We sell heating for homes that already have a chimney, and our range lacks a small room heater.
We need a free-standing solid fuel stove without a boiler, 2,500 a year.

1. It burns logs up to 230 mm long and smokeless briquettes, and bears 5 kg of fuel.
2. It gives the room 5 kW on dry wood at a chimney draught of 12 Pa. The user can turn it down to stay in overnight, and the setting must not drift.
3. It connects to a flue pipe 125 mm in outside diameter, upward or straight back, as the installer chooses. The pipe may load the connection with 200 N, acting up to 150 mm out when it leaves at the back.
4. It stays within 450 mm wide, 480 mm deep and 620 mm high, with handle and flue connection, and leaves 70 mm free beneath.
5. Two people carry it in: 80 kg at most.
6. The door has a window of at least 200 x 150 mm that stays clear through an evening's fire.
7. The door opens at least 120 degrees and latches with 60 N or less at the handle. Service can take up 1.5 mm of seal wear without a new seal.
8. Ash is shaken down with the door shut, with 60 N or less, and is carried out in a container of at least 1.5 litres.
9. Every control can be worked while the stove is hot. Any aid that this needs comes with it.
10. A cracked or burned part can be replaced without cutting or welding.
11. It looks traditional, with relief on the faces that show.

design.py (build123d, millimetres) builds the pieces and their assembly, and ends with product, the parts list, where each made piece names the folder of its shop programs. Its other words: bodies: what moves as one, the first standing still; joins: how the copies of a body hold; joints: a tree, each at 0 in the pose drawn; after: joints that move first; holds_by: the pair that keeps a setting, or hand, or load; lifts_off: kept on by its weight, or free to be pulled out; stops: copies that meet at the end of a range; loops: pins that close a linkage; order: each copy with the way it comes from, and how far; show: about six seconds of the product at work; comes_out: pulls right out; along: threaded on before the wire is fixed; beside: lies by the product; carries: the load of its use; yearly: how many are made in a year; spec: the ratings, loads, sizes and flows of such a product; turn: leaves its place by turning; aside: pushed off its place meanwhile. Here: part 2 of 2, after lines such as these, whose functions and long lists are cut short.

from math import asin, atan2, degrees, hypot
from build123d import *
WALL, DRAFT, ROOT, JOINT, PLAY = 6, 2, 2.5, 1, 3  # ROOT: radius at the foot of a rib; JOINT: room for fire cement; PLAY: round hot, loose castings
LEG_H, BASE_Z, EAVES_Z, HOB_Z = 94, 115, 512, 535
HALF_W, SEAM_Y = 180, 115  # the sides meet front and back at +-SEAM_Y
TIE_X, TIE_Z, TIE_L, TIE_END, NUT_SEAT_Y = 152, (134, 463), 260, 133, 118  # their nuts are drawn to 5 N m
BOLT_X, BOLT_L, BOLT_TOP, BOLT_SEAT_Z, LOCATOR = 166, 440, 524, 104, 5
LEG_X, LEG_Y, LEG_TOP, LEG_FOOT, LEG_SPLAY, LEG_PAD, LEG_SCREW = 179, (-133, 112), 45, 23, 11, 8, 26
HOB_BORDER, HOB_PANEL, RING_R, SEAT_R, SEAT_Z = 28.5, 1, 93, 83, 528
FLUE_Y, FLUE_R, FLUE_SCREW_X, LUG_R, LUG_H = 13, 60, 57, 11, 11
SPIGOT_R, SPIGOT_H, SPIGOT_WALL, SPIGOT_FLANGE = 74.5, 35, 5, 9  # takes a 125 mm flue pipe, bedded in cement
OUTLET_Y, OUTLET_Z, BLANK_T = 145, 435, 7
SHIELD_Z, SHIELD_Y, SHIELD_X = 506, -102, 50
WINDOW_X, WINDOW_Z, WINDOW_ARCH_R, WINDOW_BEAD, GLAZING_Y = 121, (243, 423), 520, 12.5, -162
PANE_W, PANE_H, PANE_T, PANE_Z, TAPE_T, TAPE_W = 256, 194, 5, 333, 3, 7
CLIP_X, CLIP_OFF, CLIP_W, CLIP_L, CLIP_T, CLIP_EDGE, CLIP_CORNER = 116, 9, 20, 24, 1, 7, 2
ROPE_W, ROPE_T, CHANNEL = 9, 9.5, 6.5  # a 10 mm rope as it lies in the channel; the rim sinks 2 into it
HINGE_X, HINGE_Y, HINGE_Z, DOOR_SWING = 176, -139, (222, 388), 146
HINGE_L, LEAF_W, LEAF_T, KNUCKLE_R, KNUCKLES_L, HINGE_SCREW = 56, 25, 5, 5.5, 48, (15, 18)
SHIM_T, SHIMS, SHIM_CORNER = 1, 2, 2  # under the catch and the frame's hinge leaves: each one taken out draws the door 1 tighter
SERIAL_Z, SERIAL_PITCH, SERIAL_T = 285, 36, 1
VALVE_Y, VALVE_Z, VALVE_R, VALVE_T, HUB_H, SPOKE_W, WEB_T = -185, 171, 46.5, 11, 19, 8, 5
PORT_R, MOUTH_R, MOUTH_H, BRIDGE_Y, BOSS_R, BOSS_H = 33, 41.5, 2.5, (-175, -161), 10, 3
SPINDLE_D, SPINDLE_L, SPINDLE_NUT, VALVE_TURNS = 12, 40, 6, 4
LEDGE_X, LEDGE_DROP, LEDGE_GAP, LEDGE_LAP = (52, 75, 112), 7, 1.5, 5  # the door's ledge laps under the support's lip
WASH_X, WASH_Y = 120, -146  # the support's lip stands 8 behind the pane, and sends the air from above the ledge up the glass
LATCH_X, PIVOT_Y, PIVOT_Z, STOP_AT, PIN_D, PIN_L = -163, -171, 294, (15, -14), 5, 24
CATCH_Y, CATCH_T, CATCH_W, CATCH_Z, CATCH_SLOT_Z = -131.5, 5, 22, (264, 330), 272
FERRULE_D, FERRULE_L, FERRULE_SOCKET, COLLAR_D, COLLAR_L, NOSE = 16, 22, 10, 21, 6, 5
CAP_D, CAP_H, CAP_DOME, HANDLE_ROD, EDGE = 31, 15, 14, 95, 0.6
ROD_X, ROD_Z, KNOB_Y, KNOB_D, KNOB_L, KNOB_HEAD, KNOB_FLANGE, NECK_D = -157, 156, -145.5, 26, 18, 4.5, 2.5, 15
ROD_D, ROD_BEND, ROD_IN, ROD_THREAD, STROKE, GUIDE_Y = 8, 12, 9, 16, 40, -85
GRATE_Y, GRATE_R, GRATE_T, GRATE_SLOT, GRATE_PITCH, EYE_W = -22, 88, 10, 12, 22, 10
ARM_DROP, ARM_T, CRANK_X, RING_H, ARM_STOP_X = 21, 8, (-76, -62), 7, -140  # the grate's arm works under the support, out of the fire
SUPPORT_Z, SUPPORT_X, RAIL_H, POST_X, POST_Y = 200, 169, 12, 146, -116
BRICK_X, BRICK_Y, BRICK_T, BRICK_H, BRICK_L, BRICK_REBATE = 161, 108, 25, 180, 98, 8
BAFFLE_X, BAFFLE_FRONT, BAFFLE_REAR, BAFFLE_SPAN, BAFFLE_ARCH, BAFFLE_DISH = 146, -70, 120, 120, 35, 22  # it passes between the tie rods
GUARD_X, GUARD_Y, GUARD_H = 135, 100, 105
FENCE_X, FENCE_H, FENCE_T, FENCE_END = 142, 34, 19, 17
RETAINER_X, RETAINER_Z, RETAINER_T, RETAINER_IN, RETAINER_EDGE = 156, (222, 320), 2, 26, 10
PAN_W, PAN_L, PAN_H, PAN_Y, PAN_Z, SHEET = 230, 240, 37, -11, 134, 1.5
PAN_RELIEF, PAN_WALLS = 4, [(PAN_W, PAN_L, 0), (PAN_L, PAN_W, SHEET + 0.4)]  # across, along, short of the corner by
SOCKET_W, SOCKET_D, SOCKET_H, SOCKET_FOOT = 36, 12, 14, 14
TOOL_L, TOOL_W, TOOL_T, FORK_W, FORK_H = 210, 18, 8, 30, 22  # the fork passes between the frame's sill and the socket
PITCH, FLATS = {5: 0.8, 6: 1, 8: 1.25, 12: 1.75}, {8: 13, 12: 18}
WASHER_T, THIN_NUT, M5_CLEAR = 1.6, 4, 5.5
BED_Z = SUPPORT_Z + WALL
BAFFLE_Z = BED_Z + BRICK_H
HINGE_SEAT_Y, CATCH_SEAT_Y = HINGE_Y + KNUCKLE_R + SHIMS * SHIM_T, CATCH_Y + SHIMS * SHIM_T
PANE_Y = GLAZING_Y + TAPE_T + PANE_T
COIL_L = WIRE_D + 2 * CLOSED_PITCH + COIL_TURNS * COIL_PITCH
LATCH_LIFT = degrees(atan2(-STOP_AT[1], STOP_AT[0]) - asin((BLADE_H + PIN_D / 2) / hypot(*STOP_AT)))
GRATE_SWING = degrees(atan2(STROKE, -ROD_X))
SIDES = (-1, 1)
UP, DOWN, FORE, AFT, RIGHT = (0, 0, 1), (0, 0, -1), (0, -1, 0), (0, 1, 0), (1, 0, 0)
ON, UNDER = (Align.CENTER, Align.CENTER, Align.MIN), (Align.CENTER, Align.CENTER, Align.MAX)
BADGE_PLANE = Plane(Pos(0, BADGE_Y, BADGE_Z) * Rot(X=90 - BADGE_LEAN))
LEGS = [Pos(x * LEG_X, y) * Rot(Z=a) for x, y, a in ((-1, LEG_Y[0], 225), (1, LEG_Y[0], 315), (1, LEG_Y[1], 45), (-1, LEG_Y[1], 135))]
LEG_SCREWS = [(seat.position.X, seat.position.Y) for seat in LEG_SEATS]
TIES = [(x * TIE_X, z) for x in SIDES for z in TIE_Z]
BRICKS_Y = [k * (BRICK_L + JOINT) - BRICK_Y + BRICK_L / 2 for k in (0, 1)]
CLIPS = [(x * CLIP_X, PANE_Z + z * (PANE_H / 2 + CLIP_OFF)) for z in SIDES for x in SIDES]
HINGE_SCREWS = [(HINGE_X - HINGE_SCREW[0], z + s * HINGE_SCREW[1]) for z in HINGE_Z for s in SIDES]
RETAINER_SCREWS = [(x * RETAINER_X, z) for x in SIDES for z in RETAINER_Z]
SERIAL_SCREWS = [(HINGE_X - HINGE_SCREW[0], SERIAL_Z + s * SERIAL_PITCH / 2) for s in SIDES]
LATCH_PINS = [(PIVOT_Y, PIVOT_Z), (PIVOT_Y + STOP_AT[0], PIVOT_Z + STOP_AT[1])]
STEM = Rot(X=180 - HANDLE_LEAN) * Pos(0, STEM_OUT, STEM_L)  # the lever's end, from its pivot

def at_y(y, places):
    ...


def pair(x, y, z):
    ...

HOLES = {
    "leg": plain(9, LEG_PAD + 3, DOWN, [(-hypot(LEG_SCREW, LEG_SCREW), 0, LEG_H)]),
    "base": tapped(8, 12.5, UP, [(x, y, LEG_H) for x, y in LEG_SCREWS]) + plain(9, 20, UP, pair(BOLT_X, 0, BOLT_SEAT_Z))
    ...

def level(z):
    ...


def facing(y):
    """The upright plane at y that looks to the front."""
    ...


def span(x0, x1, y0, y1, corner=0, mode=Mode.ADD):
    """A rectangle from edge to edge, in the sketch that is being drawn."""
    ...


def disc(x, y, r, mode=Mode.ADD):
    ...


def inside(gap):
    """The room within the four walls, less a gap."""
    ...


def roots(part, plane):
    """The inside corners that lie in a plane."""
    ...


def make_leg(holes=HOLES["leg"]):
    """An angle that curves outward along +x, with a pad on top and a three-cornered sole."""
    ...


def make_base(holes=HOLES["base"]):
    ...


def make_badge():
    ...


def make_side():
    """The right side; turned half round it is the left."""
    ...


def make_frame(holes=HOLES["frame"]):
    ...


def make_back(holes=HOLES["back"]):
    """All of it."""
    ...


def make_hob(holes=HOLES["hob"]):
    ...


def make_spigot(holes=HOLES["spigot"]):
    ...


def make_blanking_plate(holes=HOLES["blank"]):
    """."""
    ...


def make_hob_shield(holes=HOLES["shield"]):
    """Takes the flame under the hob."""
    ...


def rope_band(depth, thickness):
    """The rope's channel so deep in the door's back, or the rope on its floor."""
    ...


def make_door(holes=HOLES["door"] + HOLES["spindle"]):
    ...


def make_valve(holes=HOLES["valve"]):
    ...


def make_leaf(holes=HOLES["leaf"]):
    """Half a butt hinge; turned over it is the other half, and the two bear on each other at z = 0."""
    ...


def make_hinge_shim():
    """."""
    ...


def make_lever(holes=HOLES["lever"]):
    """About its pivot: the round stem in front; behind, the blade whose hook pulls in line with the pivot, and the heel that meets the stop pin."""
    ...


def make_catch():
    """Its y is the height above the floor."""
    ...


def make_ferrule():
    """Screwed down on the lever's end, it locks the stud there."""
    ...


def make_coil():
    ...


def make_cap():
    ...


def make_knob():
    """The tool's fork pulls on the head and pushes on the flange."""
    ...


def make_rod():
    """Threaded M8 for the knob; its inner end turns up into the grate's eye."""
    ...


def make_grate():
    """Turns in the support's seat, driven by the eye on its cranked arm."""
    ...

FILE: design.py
def make_support():
    """Parts the fire from the ash space: it laps the ribs of all four walls and the door's ledge."""
    inner_x, inner_y = BRICK_X - BRICK_T - ROOT, BRICK_Y - BRICK_T - ROOT
    with BuildPart() as support:
        with BuildSketch(level(SUPPORT_Z)):
            add(inside(PLAY))
            span(-SUPPORT_X, SUPPORT_X, WASH_Y, HALF_W, mode=Mode.INTERSECT)
            span(-WASH_X, WASH_X, WASH_Y, 0)
            for s in SIDES:
                span(s * (POST_X - 1 - PLAY), s * HALF_W, -HALF_W, POST_Y + PLAY, 3, Mode.SUBTRACT)
                span(s * (BOLT_X - WALL), s * HALF_W, -WALL, WALL, 3, Mode.SUBTRACT)
            disc(0, GRATE_Y, GRATE_R - 8, Mode.SUBTRACT)
        extrude(amount=WALL)
        with BuildSketch(level(BED_Z)), Locations((0, GRATE_Y)):  # the grate's seat
            Circle(GRATE_R + PLAY + WALL)
        extrude(amount=RING_H, taper=DRAFT)
        with Locations((0, GRATE_Y, BED_Z)):
            Cone(GRATE_R + PLAY - 0.5, GRATE_R + PLAY, RING_H, align=ON, mode=Mode.SUBTRACT)
        with BuildSketch(level(BED_Z)) as rails:  # the bricks' feet stand between these
            for s in SIDES:
                span(s * (inner_x - WALL), s * inner_x, -BRICK_L, inner_y)
                span(s * 50, s * inner_x, inner_y - WALL, inner_y)
            span(-WASH_X, WASH_X, BRICK_Y + ROOT, BRICK_Y + ROOT + WALL)
            fillet(rails.vertices(), 2.8)
        extrude(amount=RAIL_H, taper=DRAFT)
        fillet(roots(support, level(BED_Z)).filter_by(lambda e: (e @ 0.5 - Vector(0, GRATE_Y, BED_Z)).length > GRATE_R + WALL), ROOT)
        with BuildSketch(level(BED_Z)), Locations([(0, y) for y in BRICKS_Y]):
            for s in SIDES:
                span(s * (BRICK_X + ROOT), s * SUPPORT_X, -BRICK_L / 4, BRICK_L / 4, 2)
        extrude(amount=RAIL_H, taper=DRAFT)
        with BuildSketch(level(BED_Z)):  # the lip, up to the window's edge
            span(-WASH_X, WASH_X, WASH_Y, WASH_Y + WALL + 0.5)
        extrude(amount=WINDOW_Z[0] - BED_Z, taper=1.2)
        with Locations((0, GRATE_Y, SUPPORT_Z)), Locations(Rot(Z=GRATE_SWING) * Pos(ARM_STOP_X, -EYE_W - WALL + 0.5)):  # stops the grate's arm
            Cone(WALL - 0.75, WALL, ARM_DROP + ARM_T - WALL, align=UNDER)
        for z, half, thick in ((SUPPORT_Z, LEDGE_X[1], WALL + 0.5), (SUPPORT_Z - LEDGE_DROP, LEDGE_X[0], WALL)):  # the lip drops with the door's ledge
            with BuildSketch(level(z)), Locations((0, WASH_Y + (WALL + 0.5) / 2)):
                Rectangle(2 * half, thick)
        loft()
    return support.part

def baffle_section(rise):
    with BuildSketch() as shape:
        with BuildLine():
            for z in (0, WALL):
                ThreePointArc((-BAFFLE_SPAN, z), (0, z + rise), (BAFFLE_SPAN, z))
            for s in SIDES:
                Line((s * BAFFLE_SPAN, 0), (s * BAFFLE_SPAN, WALL))
        make_face()
    return shape.sketch


def make_baffle():
    """Arched in front, dished behind for the rear outlet."""
    with BuildPart() as baffle:
        loft([facing(BAFFLE_FRONT) * baffle_section(BAFFLE_ARCH), facing(BAFFLE_REAR) * baffle_section(-BAFFLE_DISH)], ruled=True)
        with BuildSketch():
            for s in SIDES:
                span(s * BAFFLE_SPAN, s * BAFFLE_X, BAFFLE_FRONT, BAFFLE_REAR)
        extrude(amount=WALL)
        with BuildSketch(level(WALL)):  # grooves for the side guards
            for x in (GUARD_X - 7, GUARD_X + 7):
                for s in SIDES:
                    span(s * x - 3, s * x + 3, BAFFLE_FRONT + 5, BRICK_Y - 5, 2)
        extrude(amount=10, taper=DRAFT)
        with BuildSketch():  # feet that keep the front bricks upright
            for s in SIDES:
                span(s * (BRICK_X - BRICK_T - 9), s * (BRICK_X - BRICK_T - 2 * JOINT), BAFFLE_FRONT + 5, BAFFLE_FRONT + 25, 2)
        extrude(amount=-25, taper=DRAFT)
        with BuildSketch():  # hooks behind the back brick, which keep it from sliding forward
            for s in SIDES:
                span(s * (BAFFLE_SPAN + 2), s * (BAFFLE_X - 2), BRICK_Y + JOINT, BRICK_Y + JOINT + WALL, 2)
        extrude(amount=-RAIL_H, taper=DRAFT)
    return baffle.part


def make_guard():
    """Shields a side above the bricks; its x runs to the back of the stove."""
    with BuildPart() as guard:
        with BuildSketch() as shape:
            Polygon((-GUARD_Y, 1 - WALL), (BAFFLE_FRONT - 2, 1 - WALL), (BAFFLE_FRONT - 2, 0), (GUARD_Y, 0), (GUARD_Y, GUARD_H), (30 - GUARD_Y, GUARD_H), (-GUARD_Y, GUARD_H - 30), align=None)
            fillet(shape.vertices(), 2)
        extrude(amount=WALL / 2, both=True)
    return guard.part


def make_fence_bar():
    """."""
    with BuildPart() as bar:
        with BuildSketch(Plane.YZ):
            Ellipse(FENCE_T / 2 - 2, 9)
        extrude(amount=FENCE_X - FENCE_END / 2, both=True)
        with BuildSketch():
            for s in SIDES:
                span(s * (FENCE_X - FENCE_END), s * FENCE_X, -FENCE_T / 2, FENCE_T / 2, 2)
        extrude(amount=FENCE_H / 2, both=True, taper=DRAFT)
    return bar.part


def make_retainer():
    """."""
    half = (RETAINER_Z[1] - RETAINER_Z[0]) / 2
    with BuildPart() as retainer:
        with BuildSketch():
            span(-RETAINER_IN, RETAINER_EDGE, -half - RETAINER_EDGE, half + RETAINER_EDGE, 3)
            with Locations([(RETAINER_EDGE, s * half) for s in SIDES]):
                SlotCenterToCenter(2 * RETAINER_EDGE, M5_CLEAR, mode=Mode.SUBTRACT)
        extrude(amount=RETAINER_T)
    return retainer.part


def strip(points, width, plane):
    """Sheet bent along these points of its middle, at an inside radius of one thickness."""
    with BuildPart() as bent:
        with BuildSketch(plane):
            with BuildLine() as middle:
                FilletPolyline(points, radius=1.5 * SHEET)
            trace(middle.line, SHEET)
        extrude(amount=width / 2, both=True)
    return bent.part


def make_ashpan():
    """."""
    with BuildPart() as pan:
        for (across, along, shy), plane in zip(PAN_WALLS, (Plane.XZ, Plane.YZ)):
            x = (across - SHEET) / 2
            add(strip([(-x, PAN_H), (-x, SHEET / 2), (x, SHEET / 2), (x, PAN_H)], along - 2 * PAN_RELIEF, plane))
            with Locations(plane), Locations(pair(x, (PAN_H + PAN_RELIEF) / 2, 0)):
                Box(SHEET, PAN_H - PAN_RELIEF, along - 2 * shy)
    return pan.part


def make_socket():
    """Takes the tool's fork from below."""
    x, near, far = (SOCKET_W - SHEET) / 2, -SHEET / 2, SHEET / 2 - SOCKET_D
    return strip([(-SOCKET_W / 2 - SOCKET_FOOT, near), (-x, near), (-x, far), (x, far), (x, near), (SOCKET_W / 2 + SOCKET_FOOT, near)], SOCKET_H, Plane.XY)

def make_tool():
    """For the ashpan and the knob's neck."""
    with BuildPart() as tool:
        with BuildSketch() as shape:
            span(7, TOOL_L, -TOOL_W / 2, TOOL_W / 2)
            span(0, 14, -FORK_W / 2, FORK_W / 2)
            fillet(shape.vertices().group_by(Axis.X)[-1], 8)
            fillet([v for v in shape.vertices() if v.X < 15], 2)
        extrude(amount=TOOL_T, taper=DRAFT)
        with BuildSketch(level(TOOL_T)):
            for s in SIDES:
                span(1, 9, s * (NECK_D + 2) / 2, s * (FORK_W / 2 - 0.5), 2)
        extrude(amount=FORK_H - TOOL_T, taper=DRAFT)
        with Locations((TOOL_L - 12, 0)):
            Cone(4, 4.5, TOOL_T, align=ON, mode=Mode.SUBTRACT)
    return tool.part


def make_clip():
    """."""
    with BuildPart() as clip:
        with BuildSketch():
            span(-CLIP_W / 2, CLIP_W / 2, -CLIP_EDGE, CLIP_L - CLIP_EDGE, CLIP_CORNER)
            Circle(M5_CLEAR / 2, mode=Mode.SUBTRACT)
        extrude(amount=CLIP_T)
    return clip.part


def make_serial_plate():
    """."""
    with BuildPart() as plate:
        with BuildSketch():
            RectangleRounded(18, SERIAL_PITCH + 16, 2)
            with GridLocations(0, SERIAL_PITCH, 1, 2):
                Circle(M5_CLEAR / 2, mode=Mode.SUBTRACT)
        extrude(amount=SERIAL_T)
    return plate.part


# Bought parts
def make_pane():
    with BuildPart() as pane:
        Box(PANE_W, PANE_H, PANE_T, align=ON)
    return pane.part


def make_tape():
    """Folded over the pane's edge, which it keeps off the iron."""
    with BuildPart() as tape:
        with BuildSketch(level(1 - PANE_T)):
            RectangleRounded(PANE_W + 2 * TAPE_T, PANE_H + 2 * TAPE_T, TAPE_T)
            Rectangle(PANE_W - 2 * TAPE_W, PANE_H - 2 * TAPE_W, mode=Mode.SUBTRACT)
        extrude(amount=PANE_T + TAPE_T)  # 1 thicker on the face than the clips leave it
        Box(PANE_W, PANE_H, PANE_T, align=UNDER, mode=Mode.SUBTRACT)
    return tape.part


def make_side_brick():
    with BuildPart() as brick:
        Box(BRICK_T, BRICK_L, BRICK_H, align=ON)
        with Locations((BRICK_T / 2, 0, BRICK_H / 2)):
            Box(12, 40, BRICK_H - 50, mode=Mode.SUBTRACT)
    return brick.part


def make_back_brick():
    """Its rebated ends stand behind the side bricks, so that each keeps the other upright."""
    sag = BAFFLE_DISH - (BAFFLE_ARCH + BAFFLE_DISH) * (BAFFLE_REAR - BRICK_Y) / (BAFFLE_REAR - BAFFLE_FRONT)
    r = (BAFFLE_SPAN**2 + sag**2) / (2 * sag)
    with BuildPart() as brick:
        with BuildSketch(Plane.XZ):
            span(-BAFFLE_X, BAFFLE_X, 0, BRICK_H - JOINT)
            disc(0, BRICK_H - sag + r, r + 2 * JOINT, Mode.SUBTRACT)
        extrude(amount=BRICK_T)
        with Locations(pair(BRICK_X - BRICK_T / 2, -BRICK_T, 0)):
            Box(BRICK_T + 2 * JOINT, 2 * BRICK_REBATE, BRICK_H, align=ON, mode=Mode.SUBTRACT)
    return brick.part


def make_stud(d, length, head=None):
    """A rod, a pin or a shank from z = 0 down; head is (diameter, height)."""
    with BuildPart() as stud:
        Cylinder(d / 2, length, align=UNDER)
        chamfer(stud.edges().sort_by(Axis.Z)[0], 0.5)
        if head:
            Cylinder(head[0] / 2, head[1], align=ON)
    return stud.part


def make_pan_screw(length):
    with BuildPart() as screw:
        add(make_stud(5, length, (9.5, 3.7)))
        fillet(screw.edges().sort_by(Axis.Z)[-1], 2)
        with Locations((0, 0, 3.7), Location((0, 0, 3.7), 90)):
            Box(4.6, 1, 4, mode=Mode.SUBTRACT)
    return screw.part


def make_sunk_screw(d, length):
    with BuildPart() as screw:
        add(make_stud(d, length))
        Cone(d / 2, 1.12 * d, 0.62 * d, align=UNDER)
        with BuildSketch():
            RegularPolygon((d - 2) / 2, 6, major_radius=False)
        extrude(amount=-0.4 * d, mode=Mode.SUBTRACT)
    return screw.part


def make_spring_pin():
    """Its slit, shut when fitted, is left out."""
    with BuildPart() as pin:
        add(make_stud(PIN_D, PIN_L))
        Hole(PIN_D / 2 - 1)
    return pin.part


def make_hexagon(d, height, shank=0):
    """A nut, or with a shank a screw."""
    with BuildPart() as hexagon:
        with BuildSketch():
            RegularPolygon(FLATS[d] / 2, 6, major_radius=False)
        extrude(amount=height)
        if shank:
            add(make_stud(d, shank))
        else:
            Hole(d / 2)
    return hexagon.part


def make_washer(bore, d, thickness):
    with BuildPart() as washer:
        Cylinder(d / 2, thickness, align=ON)
        Hole(bore / 2)
    return washer.part


if __name__ == "__main__":
    fore, aft, down = Rot(X=90), Rot(X=-90), Rot(X=180)  # where a piece's z points
    leg, side, leaf, clip, guard, bar, retainer, brick = make_leg(), make_side(), make_leaf(), make_clip(), make_guard(), make_fence_bar(), make_retainer(), make_side_brick()
    shim, m5_washer, m5_long = make_hinge_shim(), make_washer(5.3, 10, SHIM_T), make_sunk_screw(5, 16)
    washer, nut, leg_screw = make_washer(8.4, 16, WASHER_T), make_hexagon(8, 6.8), make_hexagon(8, 5.3, 20)
    m5_pan, catch_screw, m5_sunk, m6_sunk = make_pan_screw(8), make_pan_screw(16), make_sunk_screw(5, 12), make_sunk_screw(6, 20)
    tie_rod, tie_bolt, hinge_pin, latch_pin = make_stud(8, TIE_L), make_stud(8, BOLT_L), make_stud(PIN_D, KNUCKLES_L + 2, (8, 1.6)), make_spring_pin()
    pivot = Pos(LATCH_X, PIVOT_Y, PIVOT_Z)
    stem = pivot * STEM
    collar = stem * Pos(Z=FERRULE_L - FERRULE_SOCKET)
    assembly = Compound(children=[
        make_base(),  # Base-1
        *[place * leg for place in LEGS],  # Leg
        *[Pos(x, y, LEG_H - LEG_PAD) * down * washer for x, y in LEG_SCREWS],  # Leg washer
        *[Pos(x, y, LEG_H - LEG_PAD - WASHER_T) * down * leg_screw for x, y in LEG_SCREWS],  # Leg screw
        BADGE_PLANE.location * make_badge(),  # Badge-1
        *[Rot(Z=a) * side for a in (180, 0)],  # Side
        make_frame(),  # Front frame-1
        make_back(),  # Back panel-1
        make_hob(),  # Hob-1
        *[Pos(at) * aft * tie_rod for at in at_y(TIE_END, TIES)],  # Tie rod
        *[Pos(at) * tie_bolt for at in pair(BOLT_X, 0, BOLT_TOP)],  # Tie bolt
        *[Pos(at) * aft * washer for at in at_y(NUT_SEAT_Y, TIES)],  # Tie washer
        *[Pos(at) * down * washer for at in pair(BOLT_X, 0, BOLT_SEAT_Z)],  # Tie washer
        *[Pos(at) * aft * nut for at in at_y(NUT_SEAT_Y + WASHER_T, TIES)],  # Tie nut
        *[Pos(at) * down * nut for at in pair(BOLT_X, 0, BOLT_SEAT_Z - WASHER_T)],  # Tie nut
        Pos(0, FLUE_Y, SEAT_Z) * make_spigot(),  # Flue spigot-1
        Pos(0, OUTLET_Y, OUTLET_Z) * aft * make_blanking_plate(),  # Blanking plate-1
        Pos(0, SHIELD_Y, SHIELD_Z) * make_hob_shield(),  # Hob shield-1
        *[Pos(at) * m6_sunk for at in pair(FLUE_SCREW_X, FLUE_Y, SEAT_Z + SPIGOT_FLANGE)],  # Outlet screw
        *[Pos(at) * aft * m6_sunk for at in pair(FLUE_SCREW_X, OUTLET_Y + BLANK_T, OUTLET_Z)],  # Outlet screw
        *[Pos(at) * down * m6_sunk for at in pair(SHIELD_X, SHIELD_Y, SHIELD_Z)],  # Shield screw
        make_support(),  # Grate support-1
        Pos(0, GRATE_Y, BED_Z) * make_grate(),  # Grate-1
        Pos(ROD_X, KNOB_Y - ROD_IN, ROD_Z) * make_rod(),  # Riddling rod-1
        Pos(ROD_X, KNOB_Y, ROD_Z) * fore * make_knob(),  # Knob-1
        Pos(ROD_X, KNOB_Y, ROD_Z) * aft * make_hexagon(8, THIN_NUT),  # Lock nut-1
        *[Pos(s * (BRICK_X - BRICK_T / 2), y, BED_Z) * Rot(Z=90 - s * 90) * brick for s in SIDES for y in BRICKS_Y],  # Side brick
        Pos(0, BRICK_Y, BED_Z) * make_back_brick(),  # Back brick-1
        Pos(Z=BAFFLE_Z) * make_baffle(),  # Baffle-1
        *[Plane.YZ.location * Pos(0, BAFFLE_Z + WALL, s * GUARD_X) * guard for s in SIDES],  # Side guard
        *[Pos(0, POST_Y - JOINT - FENCE_T / 2, BED_Z + (k + 0.5) * FENCE_H) * bar for k in range(3)],  # Fence bar
        *[Pos(s * RETAINER_X, POST_Y, sum(RETAINER_Z) / 2) * aft * Rot(Z=90 - s * 90) * retainer for s in SIDES],  # Fence retainer
        *[Pos(at) * aft * m5_pan for at in at_y(POST_Y + RETAINER_T, RETAINER_SCREWS)],  # Retainer screw
        Pos(0, PAN_Y, PAN_Z) * make_ashpan(),  # Ashpan-1
        Pos(0, PAN_Y - PAN_L / 2, PAN_Z + PAN_H - SOCKET_H / 2) * make_socket(),  # Ashpan socket-1
        *[Pos(LATCH_X, CATCH_SEAT_Y - k * SHIM_T, z) * fore * m5_washer for k in range(SHIMS) for z in CATCH_Z],  # Catch shim
        Pos(LATCH_X, CATCH_Y, 0) * fore * make_catch(),  # Door catch-1
        *[Pos(LATCH_X, CATCH_Y - CATCH_T, z) * fore * catch_screw for z in CATCH_Z],  # Catch screw
        Pos(SERIAL_SCREWS[0][0], HINGE_SEAT_Y, SERIAL_Z) * fore * make_serial_plate(),  # Serial plate-1
        *[Pos(at) * fore * m5_pan for at in at_y(HINGE_SEAT_Y - SERIAL_T, SERIAL_SCREWS)],  # Plate screw
        *[Pos(HINGE_X, HINGE_SEAT_Y - k * SHIM_T, z) * fore * shim for k in range(SHIMS) for z in HINGE_Z],  # Hinge shim
        *[Pos(HINGE_X, HINGE_Y, z) * turn * leaf for turn in (Rot(), down) for z in HINGE_Z],  # Hinge leaf
        *[Pos(at) * fore * m5_long for at in at_y(HINGE_Y + KNUCKLE_R - LEAF_T, HINGE_SCREWS)],  # Long hinge screw
        *[Pos(at) * aft * m5_sunk for at in at_y(HINGE_Y - KNUCKLE_R + LEAF_T, HINGE_SCREWS)],  # Hinge screw
        *[Pos(HINGE_X, HINGE_Y, z + KNUCKLES_L / 2) * hinge_pin for z in HINGE_Z],  # Hinge pin
        make_door(),  # Door-1
        rope_band(CHANNEL, ROPE_T),  # Door rope-1
        Pos(0, PANE_Y, PANE_Z) * fore * make_pane(),  # Pane-1
        Pos(0, PANE_Y - PANE_T, PANE_Z) * fore * make_tape(),  # Glass tape-1
        *[Pos(x, PANE_Y, z) * aft * Rot(Z=180 * (z < PANE_Z)) * clip for x, z in CLIPS],  # Glass clip
        *[Pos(at) * aft * m5_pan for at in at_y(PANE_Y + CLIP_T, CLIPS)],  # Clip screw
        Pos(0, VALVE_Y, VALVE_Z) * fore * make_valve(),  # Spin valve-1
        Pos(0, BRIDGE_Y[1] + VALVE_TURNS * PITCH[SPINDLE_D], VALVE_Z) * aft * make_hexagon(SPINDLE_D, 7.5, SPINDLE_L),  # Valve spindle-1
        Pos(0, VALVE_Y + BOSS_H, VALVE_Z) * aft * make_hexagon(SPINDLE_D, SPINDLE_NUT),  # Spindle nut-1
        pivot * make_lever(),  # Latch lever-1
        *[Pos(LATCH_X - PIN_L / 2, y, z) * Rot(Y=-90) * latch_pin for y, z in LATCH_PINS],  # Latch pin
        stem * Pos(Z=-FERRULE_SOCKET) * make_ferrule(),  # Ferrule-1
        stem * Pos(Z=HANDLE_ROD - 10) * make_stud(8, HANDLE_ROD),  # Handle stud-1
        collar * make_coil(),  # Handle coil-1
        collar * Pos(Z=COIL_L) * make_cap(),  # Handle cap-1
        Pos(-50, 45, 0) * make_tool(),  # Operating tool-1
    ])


def copies(name, *numbers):
    return [f"{name}-{n}" for n in numbers]


def threads(holes):
    return [{"male": False, "d": h["tap"], "pitch": PITCH[h["tap"]], "from": h["at"], "to": Vector(h["at"]) + Vector(h["along"]) * h["tap_depth"]} for h in holes if "tap" in h]


def made(material, finish, *names):
    return {name: {"folder": name.lower().replace(" ", "_"), "material": material, "finish": finish, "threads": THREADS.get(name, [])} for name in names}


def bought(item, *names, **more):
    return {name: {"bought": item, **more} for name in names}


def put(way, travel, *names):
    return {"put": list(names), "from": way, "travel": travel}


FOUR, PAINT, LEFT = (1, 2, 3, 4), "#2b2b2d paint", (-1, 0, 0)
ALONG_HANDLE = tuple(Plane(STEM).z_dir)
THREADS = {"Front frame": threads(HOLES["frame"]), "Hob": threads(HOLES["hob"]), "Door": threads(HOLES["spindle"]), "Knob": threads(HOLES["knob"]),
           "Riddling rod": [{"male": True, "d": ROD_D, "pitch": PITCH[ROD_D], "from": [0, 0, 0], "to": [0, ROD_THREAD, 0]}]}
HANDLE = ["Handle stud-1", "Ferrule-1", "Handle coil-1", "Handle cap-1"]

product = {
    "name": "Solid fuel stove",
    "yearly": 2500,
    "pieces": {
        **made("cast iron", PAINT, "Base", "Leg", "Side", "Front frame", "Back panel", "Hob", "Flue spigot", "Blanking plate", "Door", "Spin valve"),
        **made("cast iron", "cast iron", "Hob shield", "Baffle", "Side guard", "Fence bar"),
        **made("cast iron", "cast iron", "Grate support", "Grate"),  # heat-resisting chromium iron
        **made("ductile iron", PAINT, "Operating tool"),
        **made("brass CC754S", "brass", "Badge"),
        **made("cast steel", "blackened steel", "Hinge leaf"),
        **made("stainless steel 304", "stainless steel", "Latch lever", "Handle coil", "Riddling rod", "Glass clip", "Hinge shim", "Serial plate"),
        **made("stainless steel 303", "stainless steel", "Ferrule", "Handle cap", "Knob"),
        **made("mild steel S235", "blackened steel", "Door catch"),
        **made("mild steel S235", PAINT, "Fence retainer"),
        **made("steel DC01", PAINT, "Ashpan", "Ashpan socket"),  # the pan's corners are butted, not lapped and spot welded
        **bought("glass-ceramic pane 256 x 194 x 5", "Pane", material="glass", finish="clear", grams=630),
        **bought("self-adhesive glass-fibre felt tape 15 x 4", "Glass tape", material="glass-fibre felt", finish="black felt", grams=15),
        **bought("soft glass-fibre stove rope 10 mm", "Door rope", material="glass-fibre felt", finish="grey felt", grams=60),
        **bought("firebrick 180 x 98 x 25", "Side brick", material="fireclay ceramic", finish="#d9c39a paint", grams=820),
        **bought("firebrick 292 x 179 x 25, notched and rebated", "Back brick", material="fireclay ceramic", finish="#d9c39a paint", grams=2330),
        **bought("clevis pin ISO 2341 A 5 x 50", "Hinge pin", material="steel", finish="zinc steel"),
        **bought("slotted spring pin ISO 8752 5 x 24", "Latch pin", material="stainless spring steel 301", finish="stainless steel"),  # 5.4 across when free
        **bought(f"ROD M8x{TIE_L}", "Tie rod"),
        **bought(f"ROD M8x{BOLT_L}", "Tie bolt"),
        **bought(f"ISO4017 M{SPINDLE_D}x{SPINDLE_L}", "Valve spindle"),
        **bought(f"ISO4035 M{SPINDLE_D}", "Spindle nut"),
        **bought(f"ROD M8x{HANDLE_ROD}", "Handle stud"),  # grade 8.8
        **bought("ISO4017 M8x20", "Leg screw"),
        **bought("ISO7089 M8", "Leg washer", "Tie washer"),
        **bought("ISO4032 M8", "Tie nut"),
        **bought("ISO4035 M8", "Lock nut"),
        **bought("ISO10642 M6x20", "Outlet screw", "Shield screw"),
        **bought("ISO10642 M5x12", "Hinge screw"),
        **bought("ISO10642 M5x16", "Long hinge screw"),
        **bought("ISO7045 M5x16", "Catch screw"),
        **bought("ISO7089 M5", "Catch shim"),
        **bought("ISO7045 M5x8", "Clip screw", "Retainer screw", "Plate screw"),
    },
    "bodies": {
        "shell": ["Base-1"],
        "door": ["Door-1", "Door rope-1", "Pane-1", "Glass tape-1", *copies("Glass clip", *FOUR), *copies("Clip screw", *FOUR),
                 *copies("Hinge leaf", 3, 4), *copies("Hinge screw", *FOUR), *copies("Latch pin", 1, 2)],
        "handle": ["Latch lever-1", *HANDLE],
        "valve": ["Spin valve-1", "Valve spindle-1", "Spindle nut-1"],
        "rod": ["Riddling rod-1", "Knob-1", "Lock nut-1"],
        "grate": ["Grate-1"],
        "ashpan": ["Ashpan-1", "Ashpan socket-1"],
    },
    "joins": [  # the shell's seams, the tie bolts' notches and both outlets are bedded in fire cement, which is not drawn
        ["Badge-1", "Base-1", "glue"],  # heat-resisting adhesive on its pegs
        ["Door rope-1", "Door-1", "glue"],  # stove rope adhesive
        ["Glass tape-1", "Pane-1", "glue"],
        ["Handle cap-1", "Handle stud-1", "glue"],  # high-temperature thread lock
        ["Ashpan socket-1", "Ashpan-1", "weld"],  # spot welds
        *[[pin, "Door-1", "press"] for pin in copies("Latch pin", 1, 2)],
        *[[f"Hinge pin-{n}", f"Hinge leaf-{n}", "rests"] for n in (1, 2)],
        *[["Grate support-1", side, "rests"] for side in copies("Side", 1, 2)],
        *[[loose, "Grate support-1", "rests"] for loose in ("Back brick-1", "Fence bar-1", *copies("Side brick", *FOUR))],
        *[["Baffle-1", brick, "rests"] for brick in copies("Side brick", *FOUR)],
        *[[guard, "Baffle-1", "rests"] for guard in copies("Side guard", 1, 2)],
        *[[f"Fence bar-{n + 1}", f"Fence bar-{n}", "rests"] for n in (1, 2)],
    ],
    "joints": [
        {"name": "door", "type": "hinge", "on": "shell", "moves": "door", "at": [HINGE_X, HINGE_Y, HINGE_Z[0]], "axis": UP, "range": [0, DOOR_SWING], "after": {"latch": LATCH_LIFT}},
        {"name": "latch", "type": "hinge", "on": "door", "moves": "handle", "at": [LATCH_X, PIVOT_Y, PIVOT_Z], "axis": LEFT, "range": [0, LATCH_LIFT], "holds_by": "hand"},  # falls back by its weight; shut, friction under the rope's push holds it
        {"name": "valve", "type": "screw", "on": "door", "moves": "valve", "at": [0, VALVE_Y, VALVE_Z], "axis": FORE, "pitch": PITCH[SPINDLE_D], "range": [0, 360 * VALVE_TURNS]},
        {"name": "riddle", "type": "slide", "on": "shell", "moves": "rod", "at": [ROD_X, KNOB_Y, ROD_Z], "axis": FORE, "range": [0, STROKE]},
        {"name": "grate", "type": "hinge", "on": "shell", "moves": "grate", "at": [0, GRATE_Y, BED_Z], "axis": UP, "range": [0, GRATE_SWING], "lifts_off": True},  # kept in its seat by its weight; lifted off the rod and tilted, it comes out
        {"name": "ashpan", "type": "slide", "on": "shell", "moves": "ashpan", "at": [0, PAN_Y, PAN_Z], "axis": FORE, "range": [0, PAN_L + 30], "comes_out": True,
         "after": {"latch": LATCH_LIFT, "door": 110}},
    ],
    "loops": [{"between": ["grate", "rod"], "type": "slot", "at": [ROD_X, GRATE_Y, BED_Z - ARM_DROP - ARM_T / 2], "axis": UP, "along": RIGHT}],

    "stops": [
        {"joint": "door", "at": DOOR_SWING, "between": ["Door-1", "Front frame-1"]},
        {"joint": "latch", "at": 0, "between": ["Latch lever-1", "Latch pin-2"]},
        {"joint": "latch", "at": LATCH_LIFT, "between": ["Latch lever-1", "Latch pin-2"]},
        {"joint": "valve", "at": 0, "between": ["Spin valve-1", "Door-1"]},
        {"joint": "valve", "at": 360 * VALVE_TURNS, "between": ["Valve spindle-1", "Door-1"]},
        {"joint": "riddle", "at": 0, "between": ["Knob-1", "Front frame-1"]},
        {"joint": "riddle", "at": STROKE, "between": ["Grate-1", "Grate support-1"]},
    ],
    "beside": ["Operating tool-1"],
    "carries": [{"on": ["Flue spigot-1"], "newtons": 200}, {"on": ["Grate-1"], "newtons": 50}],  # the flue pipe, and a load of fuel
    "spec": {
        "size": [400, 405, 563], "grams": 66000, "hot": {"Grate-1": 700},
        "work": [{"drive": "riddle", "by": "hand", "out": "grate", "travel": 14, "newtons": 3000}],  # N mm, under a load of fuel
        "flows": [{"of": "air", "bar": 0.00012, "in": [0, VALVE_Y - 2.5, VALVE_Z - VALVE_R + 3], "out": [0, FLUE_Y, HOB_Z + 15],
                   "open": {"valve": 360 * VALVE_TURNS}, "shut": {"valve": 0}, "bore": 6}],
    },
    "order": [
        put(UP, 50, "Base-1"),
        put(DOWN, 30, *copies("Leg", *FOUR)),
        put(DOWN, 100, *copies("Leg washer", *FOUR)),
        put(DOWN, 100, *copies("Leg screw", *FOUR)),
        {"group": "front", "steps": [
            put(FORE, 50, "Front frame-1"),
            put(AFT, 30, *copies("Fence retainer", 1, 2)),
            put(AFT, 30, *copies("Retainer screw", *FOUR)),
            *[put(FORE, 40, *copies("Catch shim", n, n + 1), *copies("Hinge shim", n, n + 1)) for n in (1, 3)],
            put(FORE, 40, "Door catch-1", "Serial plate-1", *copies("Hinge leaf", 1, 2)),
            put(FORE, 40, *copies("Catch screw", 1, 2), *copies("Plate screw", 1, 2), *copies("Long hinge screw", *FOUR)),
            put(AFT, 30, *copies("Tie rod", *FOUR))]},
        put(UP, 50, "@front"),  # the shell is built upright on the base, whose ribs and runners locate each wall
        put(UP, 400, *copies("Side", 1, 2)),
        put(AFT, 300, "Grate support-1"),  # slid in along the sides' ribs
        put(AFT, 50, "Back panel-1"),
        put(AFT, 30, *copies("Tie washer", *FOUR)),
        put(AFT, 30, *copies("Tie nut", *FOUR)),
        {"put": ["Grate-1"], "turn": {"at": [-GRATE_R, GRATE_Y, BED_Z + GRATE_T], "axis": FORE, "angle": 32}, "path": [[76, 0, 48], [0, 0, 360]]},
        {"put": ["Riddling rod-1"], "aside": {"Grate-1": [0, 0, ARM_T]}, "path": [[0, 75, 0], [0, 0, -8], [150, 0, 0], [0, -300, 0]]},
        put(FORE, 30, "Lock nut-1"),
        put(FORE, 30, "Knob-1"),
        *[{"put": [bar], "path": [[0, 0, 140], [0, 40, 0], [0, 0, 200]]} for bar in copies("Fence bar", 1, 2, 3)],
        {"put": ["Back brick-1"], "path": [[0, 0, 14], [0, -20, 0], [0, 0, 320]]},
        *[{"put": [f"Side brick-{n}"], "path": [[0, y, 14], [x, 0, 0], [0, 0, 320]]} for n, x, y in ((2, 30, -10), (4, -30, -10), (1, 30, 0), (3, -30, 0))],
        {"put": ["Baffle-1"], "path": [[0, 0, 14], [0, -20, 0], [0, 0, 170]]},
        put(UP, 140, *copies("Side guard", 1, 2)),
        {"group": "top", "steps": [put(UP, 30, "Hob-1"), put(DOWN, 30, "Hob shield-1"), put(DOWN, 30, *copies("Shield screw", 1, 2))]},
        put(UP, 50, "@top"),
        put(DOWN, 450, *copies("Tie bolt", 1, 2)),  # on the assembly stand, one at a time, up into the coned mouths of the seated hob
        put(DOWN, 30, *copies("Tie washer", 5, 6)),
        put(DOWN, 30, *copies("Tie nut", 5, 6)),
        put(UP, 30, "Flue spigot-1"),
        put(UP, 60, *copies("Outlet screw", 1, 2)),
        put(AFT, 30, "Blanking plate-1"),
        put(AFT, 30, *copies("Outlet screw", 3, 4)),
        {"group": "pan", "steps": [put(UP, 50, "Ashpan-1"), put(FORE, 30, "Ashpan socket-1")]},
        put(FORE, 300, "@pan"),
        {"group": "glazed door", "steps": [
            put(FORE, 50, "Door-1"),
            put(AFT, 50, "Door rope-1"),
            {"group": "taped pane", "steps": [put(AFT, 30, "Pane-1"), put(FORE, 30, "Glass tape-1")]},
            put(AFT, 50, "@taped pane"),
            put(AFT, 30, *copies("Glass clip", *FOUR), *copies("Hinge leaf", 3, 4)),
            put(AFT, 30, *copies("Clip screw", *FOUR), *copies("Hinge screw", *FOUR)),
            put(AFT, 50, "Valve spindle-1"),
            put(FORE, 30, "Spindle nut-1"),
            put(FORE, 30, "Spin valve-1")]},  # run out to its stop, the wheel leaves room for a thin spanner on the nut
        put(FORE, 80, "@glazed door"),
        put(UP, 52, *copies("Hinge pin", 1, 2)),
        {**put(FORE, 70, "Latch lever-1"), "turn": {"at": [LATCH_X, PIVOT_Y, PIVOT_Z], "axis": LEFT, "angle": LATCH_LIFT}},
        put(LEFT, 40, *copies("Latch pin", 1, 2)),
        *[put(ALONG_HANDLE, 110, piece) for piece in HANDLE],
        put(tuple(BADGE_PLANE.z_dir), 20, "Badge-1"),
        put(AFT, 150, "Operating tool-1"),
    ],
    "show": [
        {"move": {"valve": 900}, "seconds": 1},
        {"move": {"riddle": STROKE}, "seconds": 0.4},
        {"move": {"riddle": 0}, "seconds": 0.4},
        {"move": {"latch": LATCH_LIFT}, "seconds": 0.4},
        {"move": {"door": 110}, "seconds": 1.1},
        {"move": {"ashpan": 150}, "seconds": 0.7},
        {"move": {"ashpan": 0}, "seconds": 0.6},
        {"move": {"door": 0}, "seconds": 1},
        {"move": {"latch": 0}, "seconds": 0.4},
    ],
}
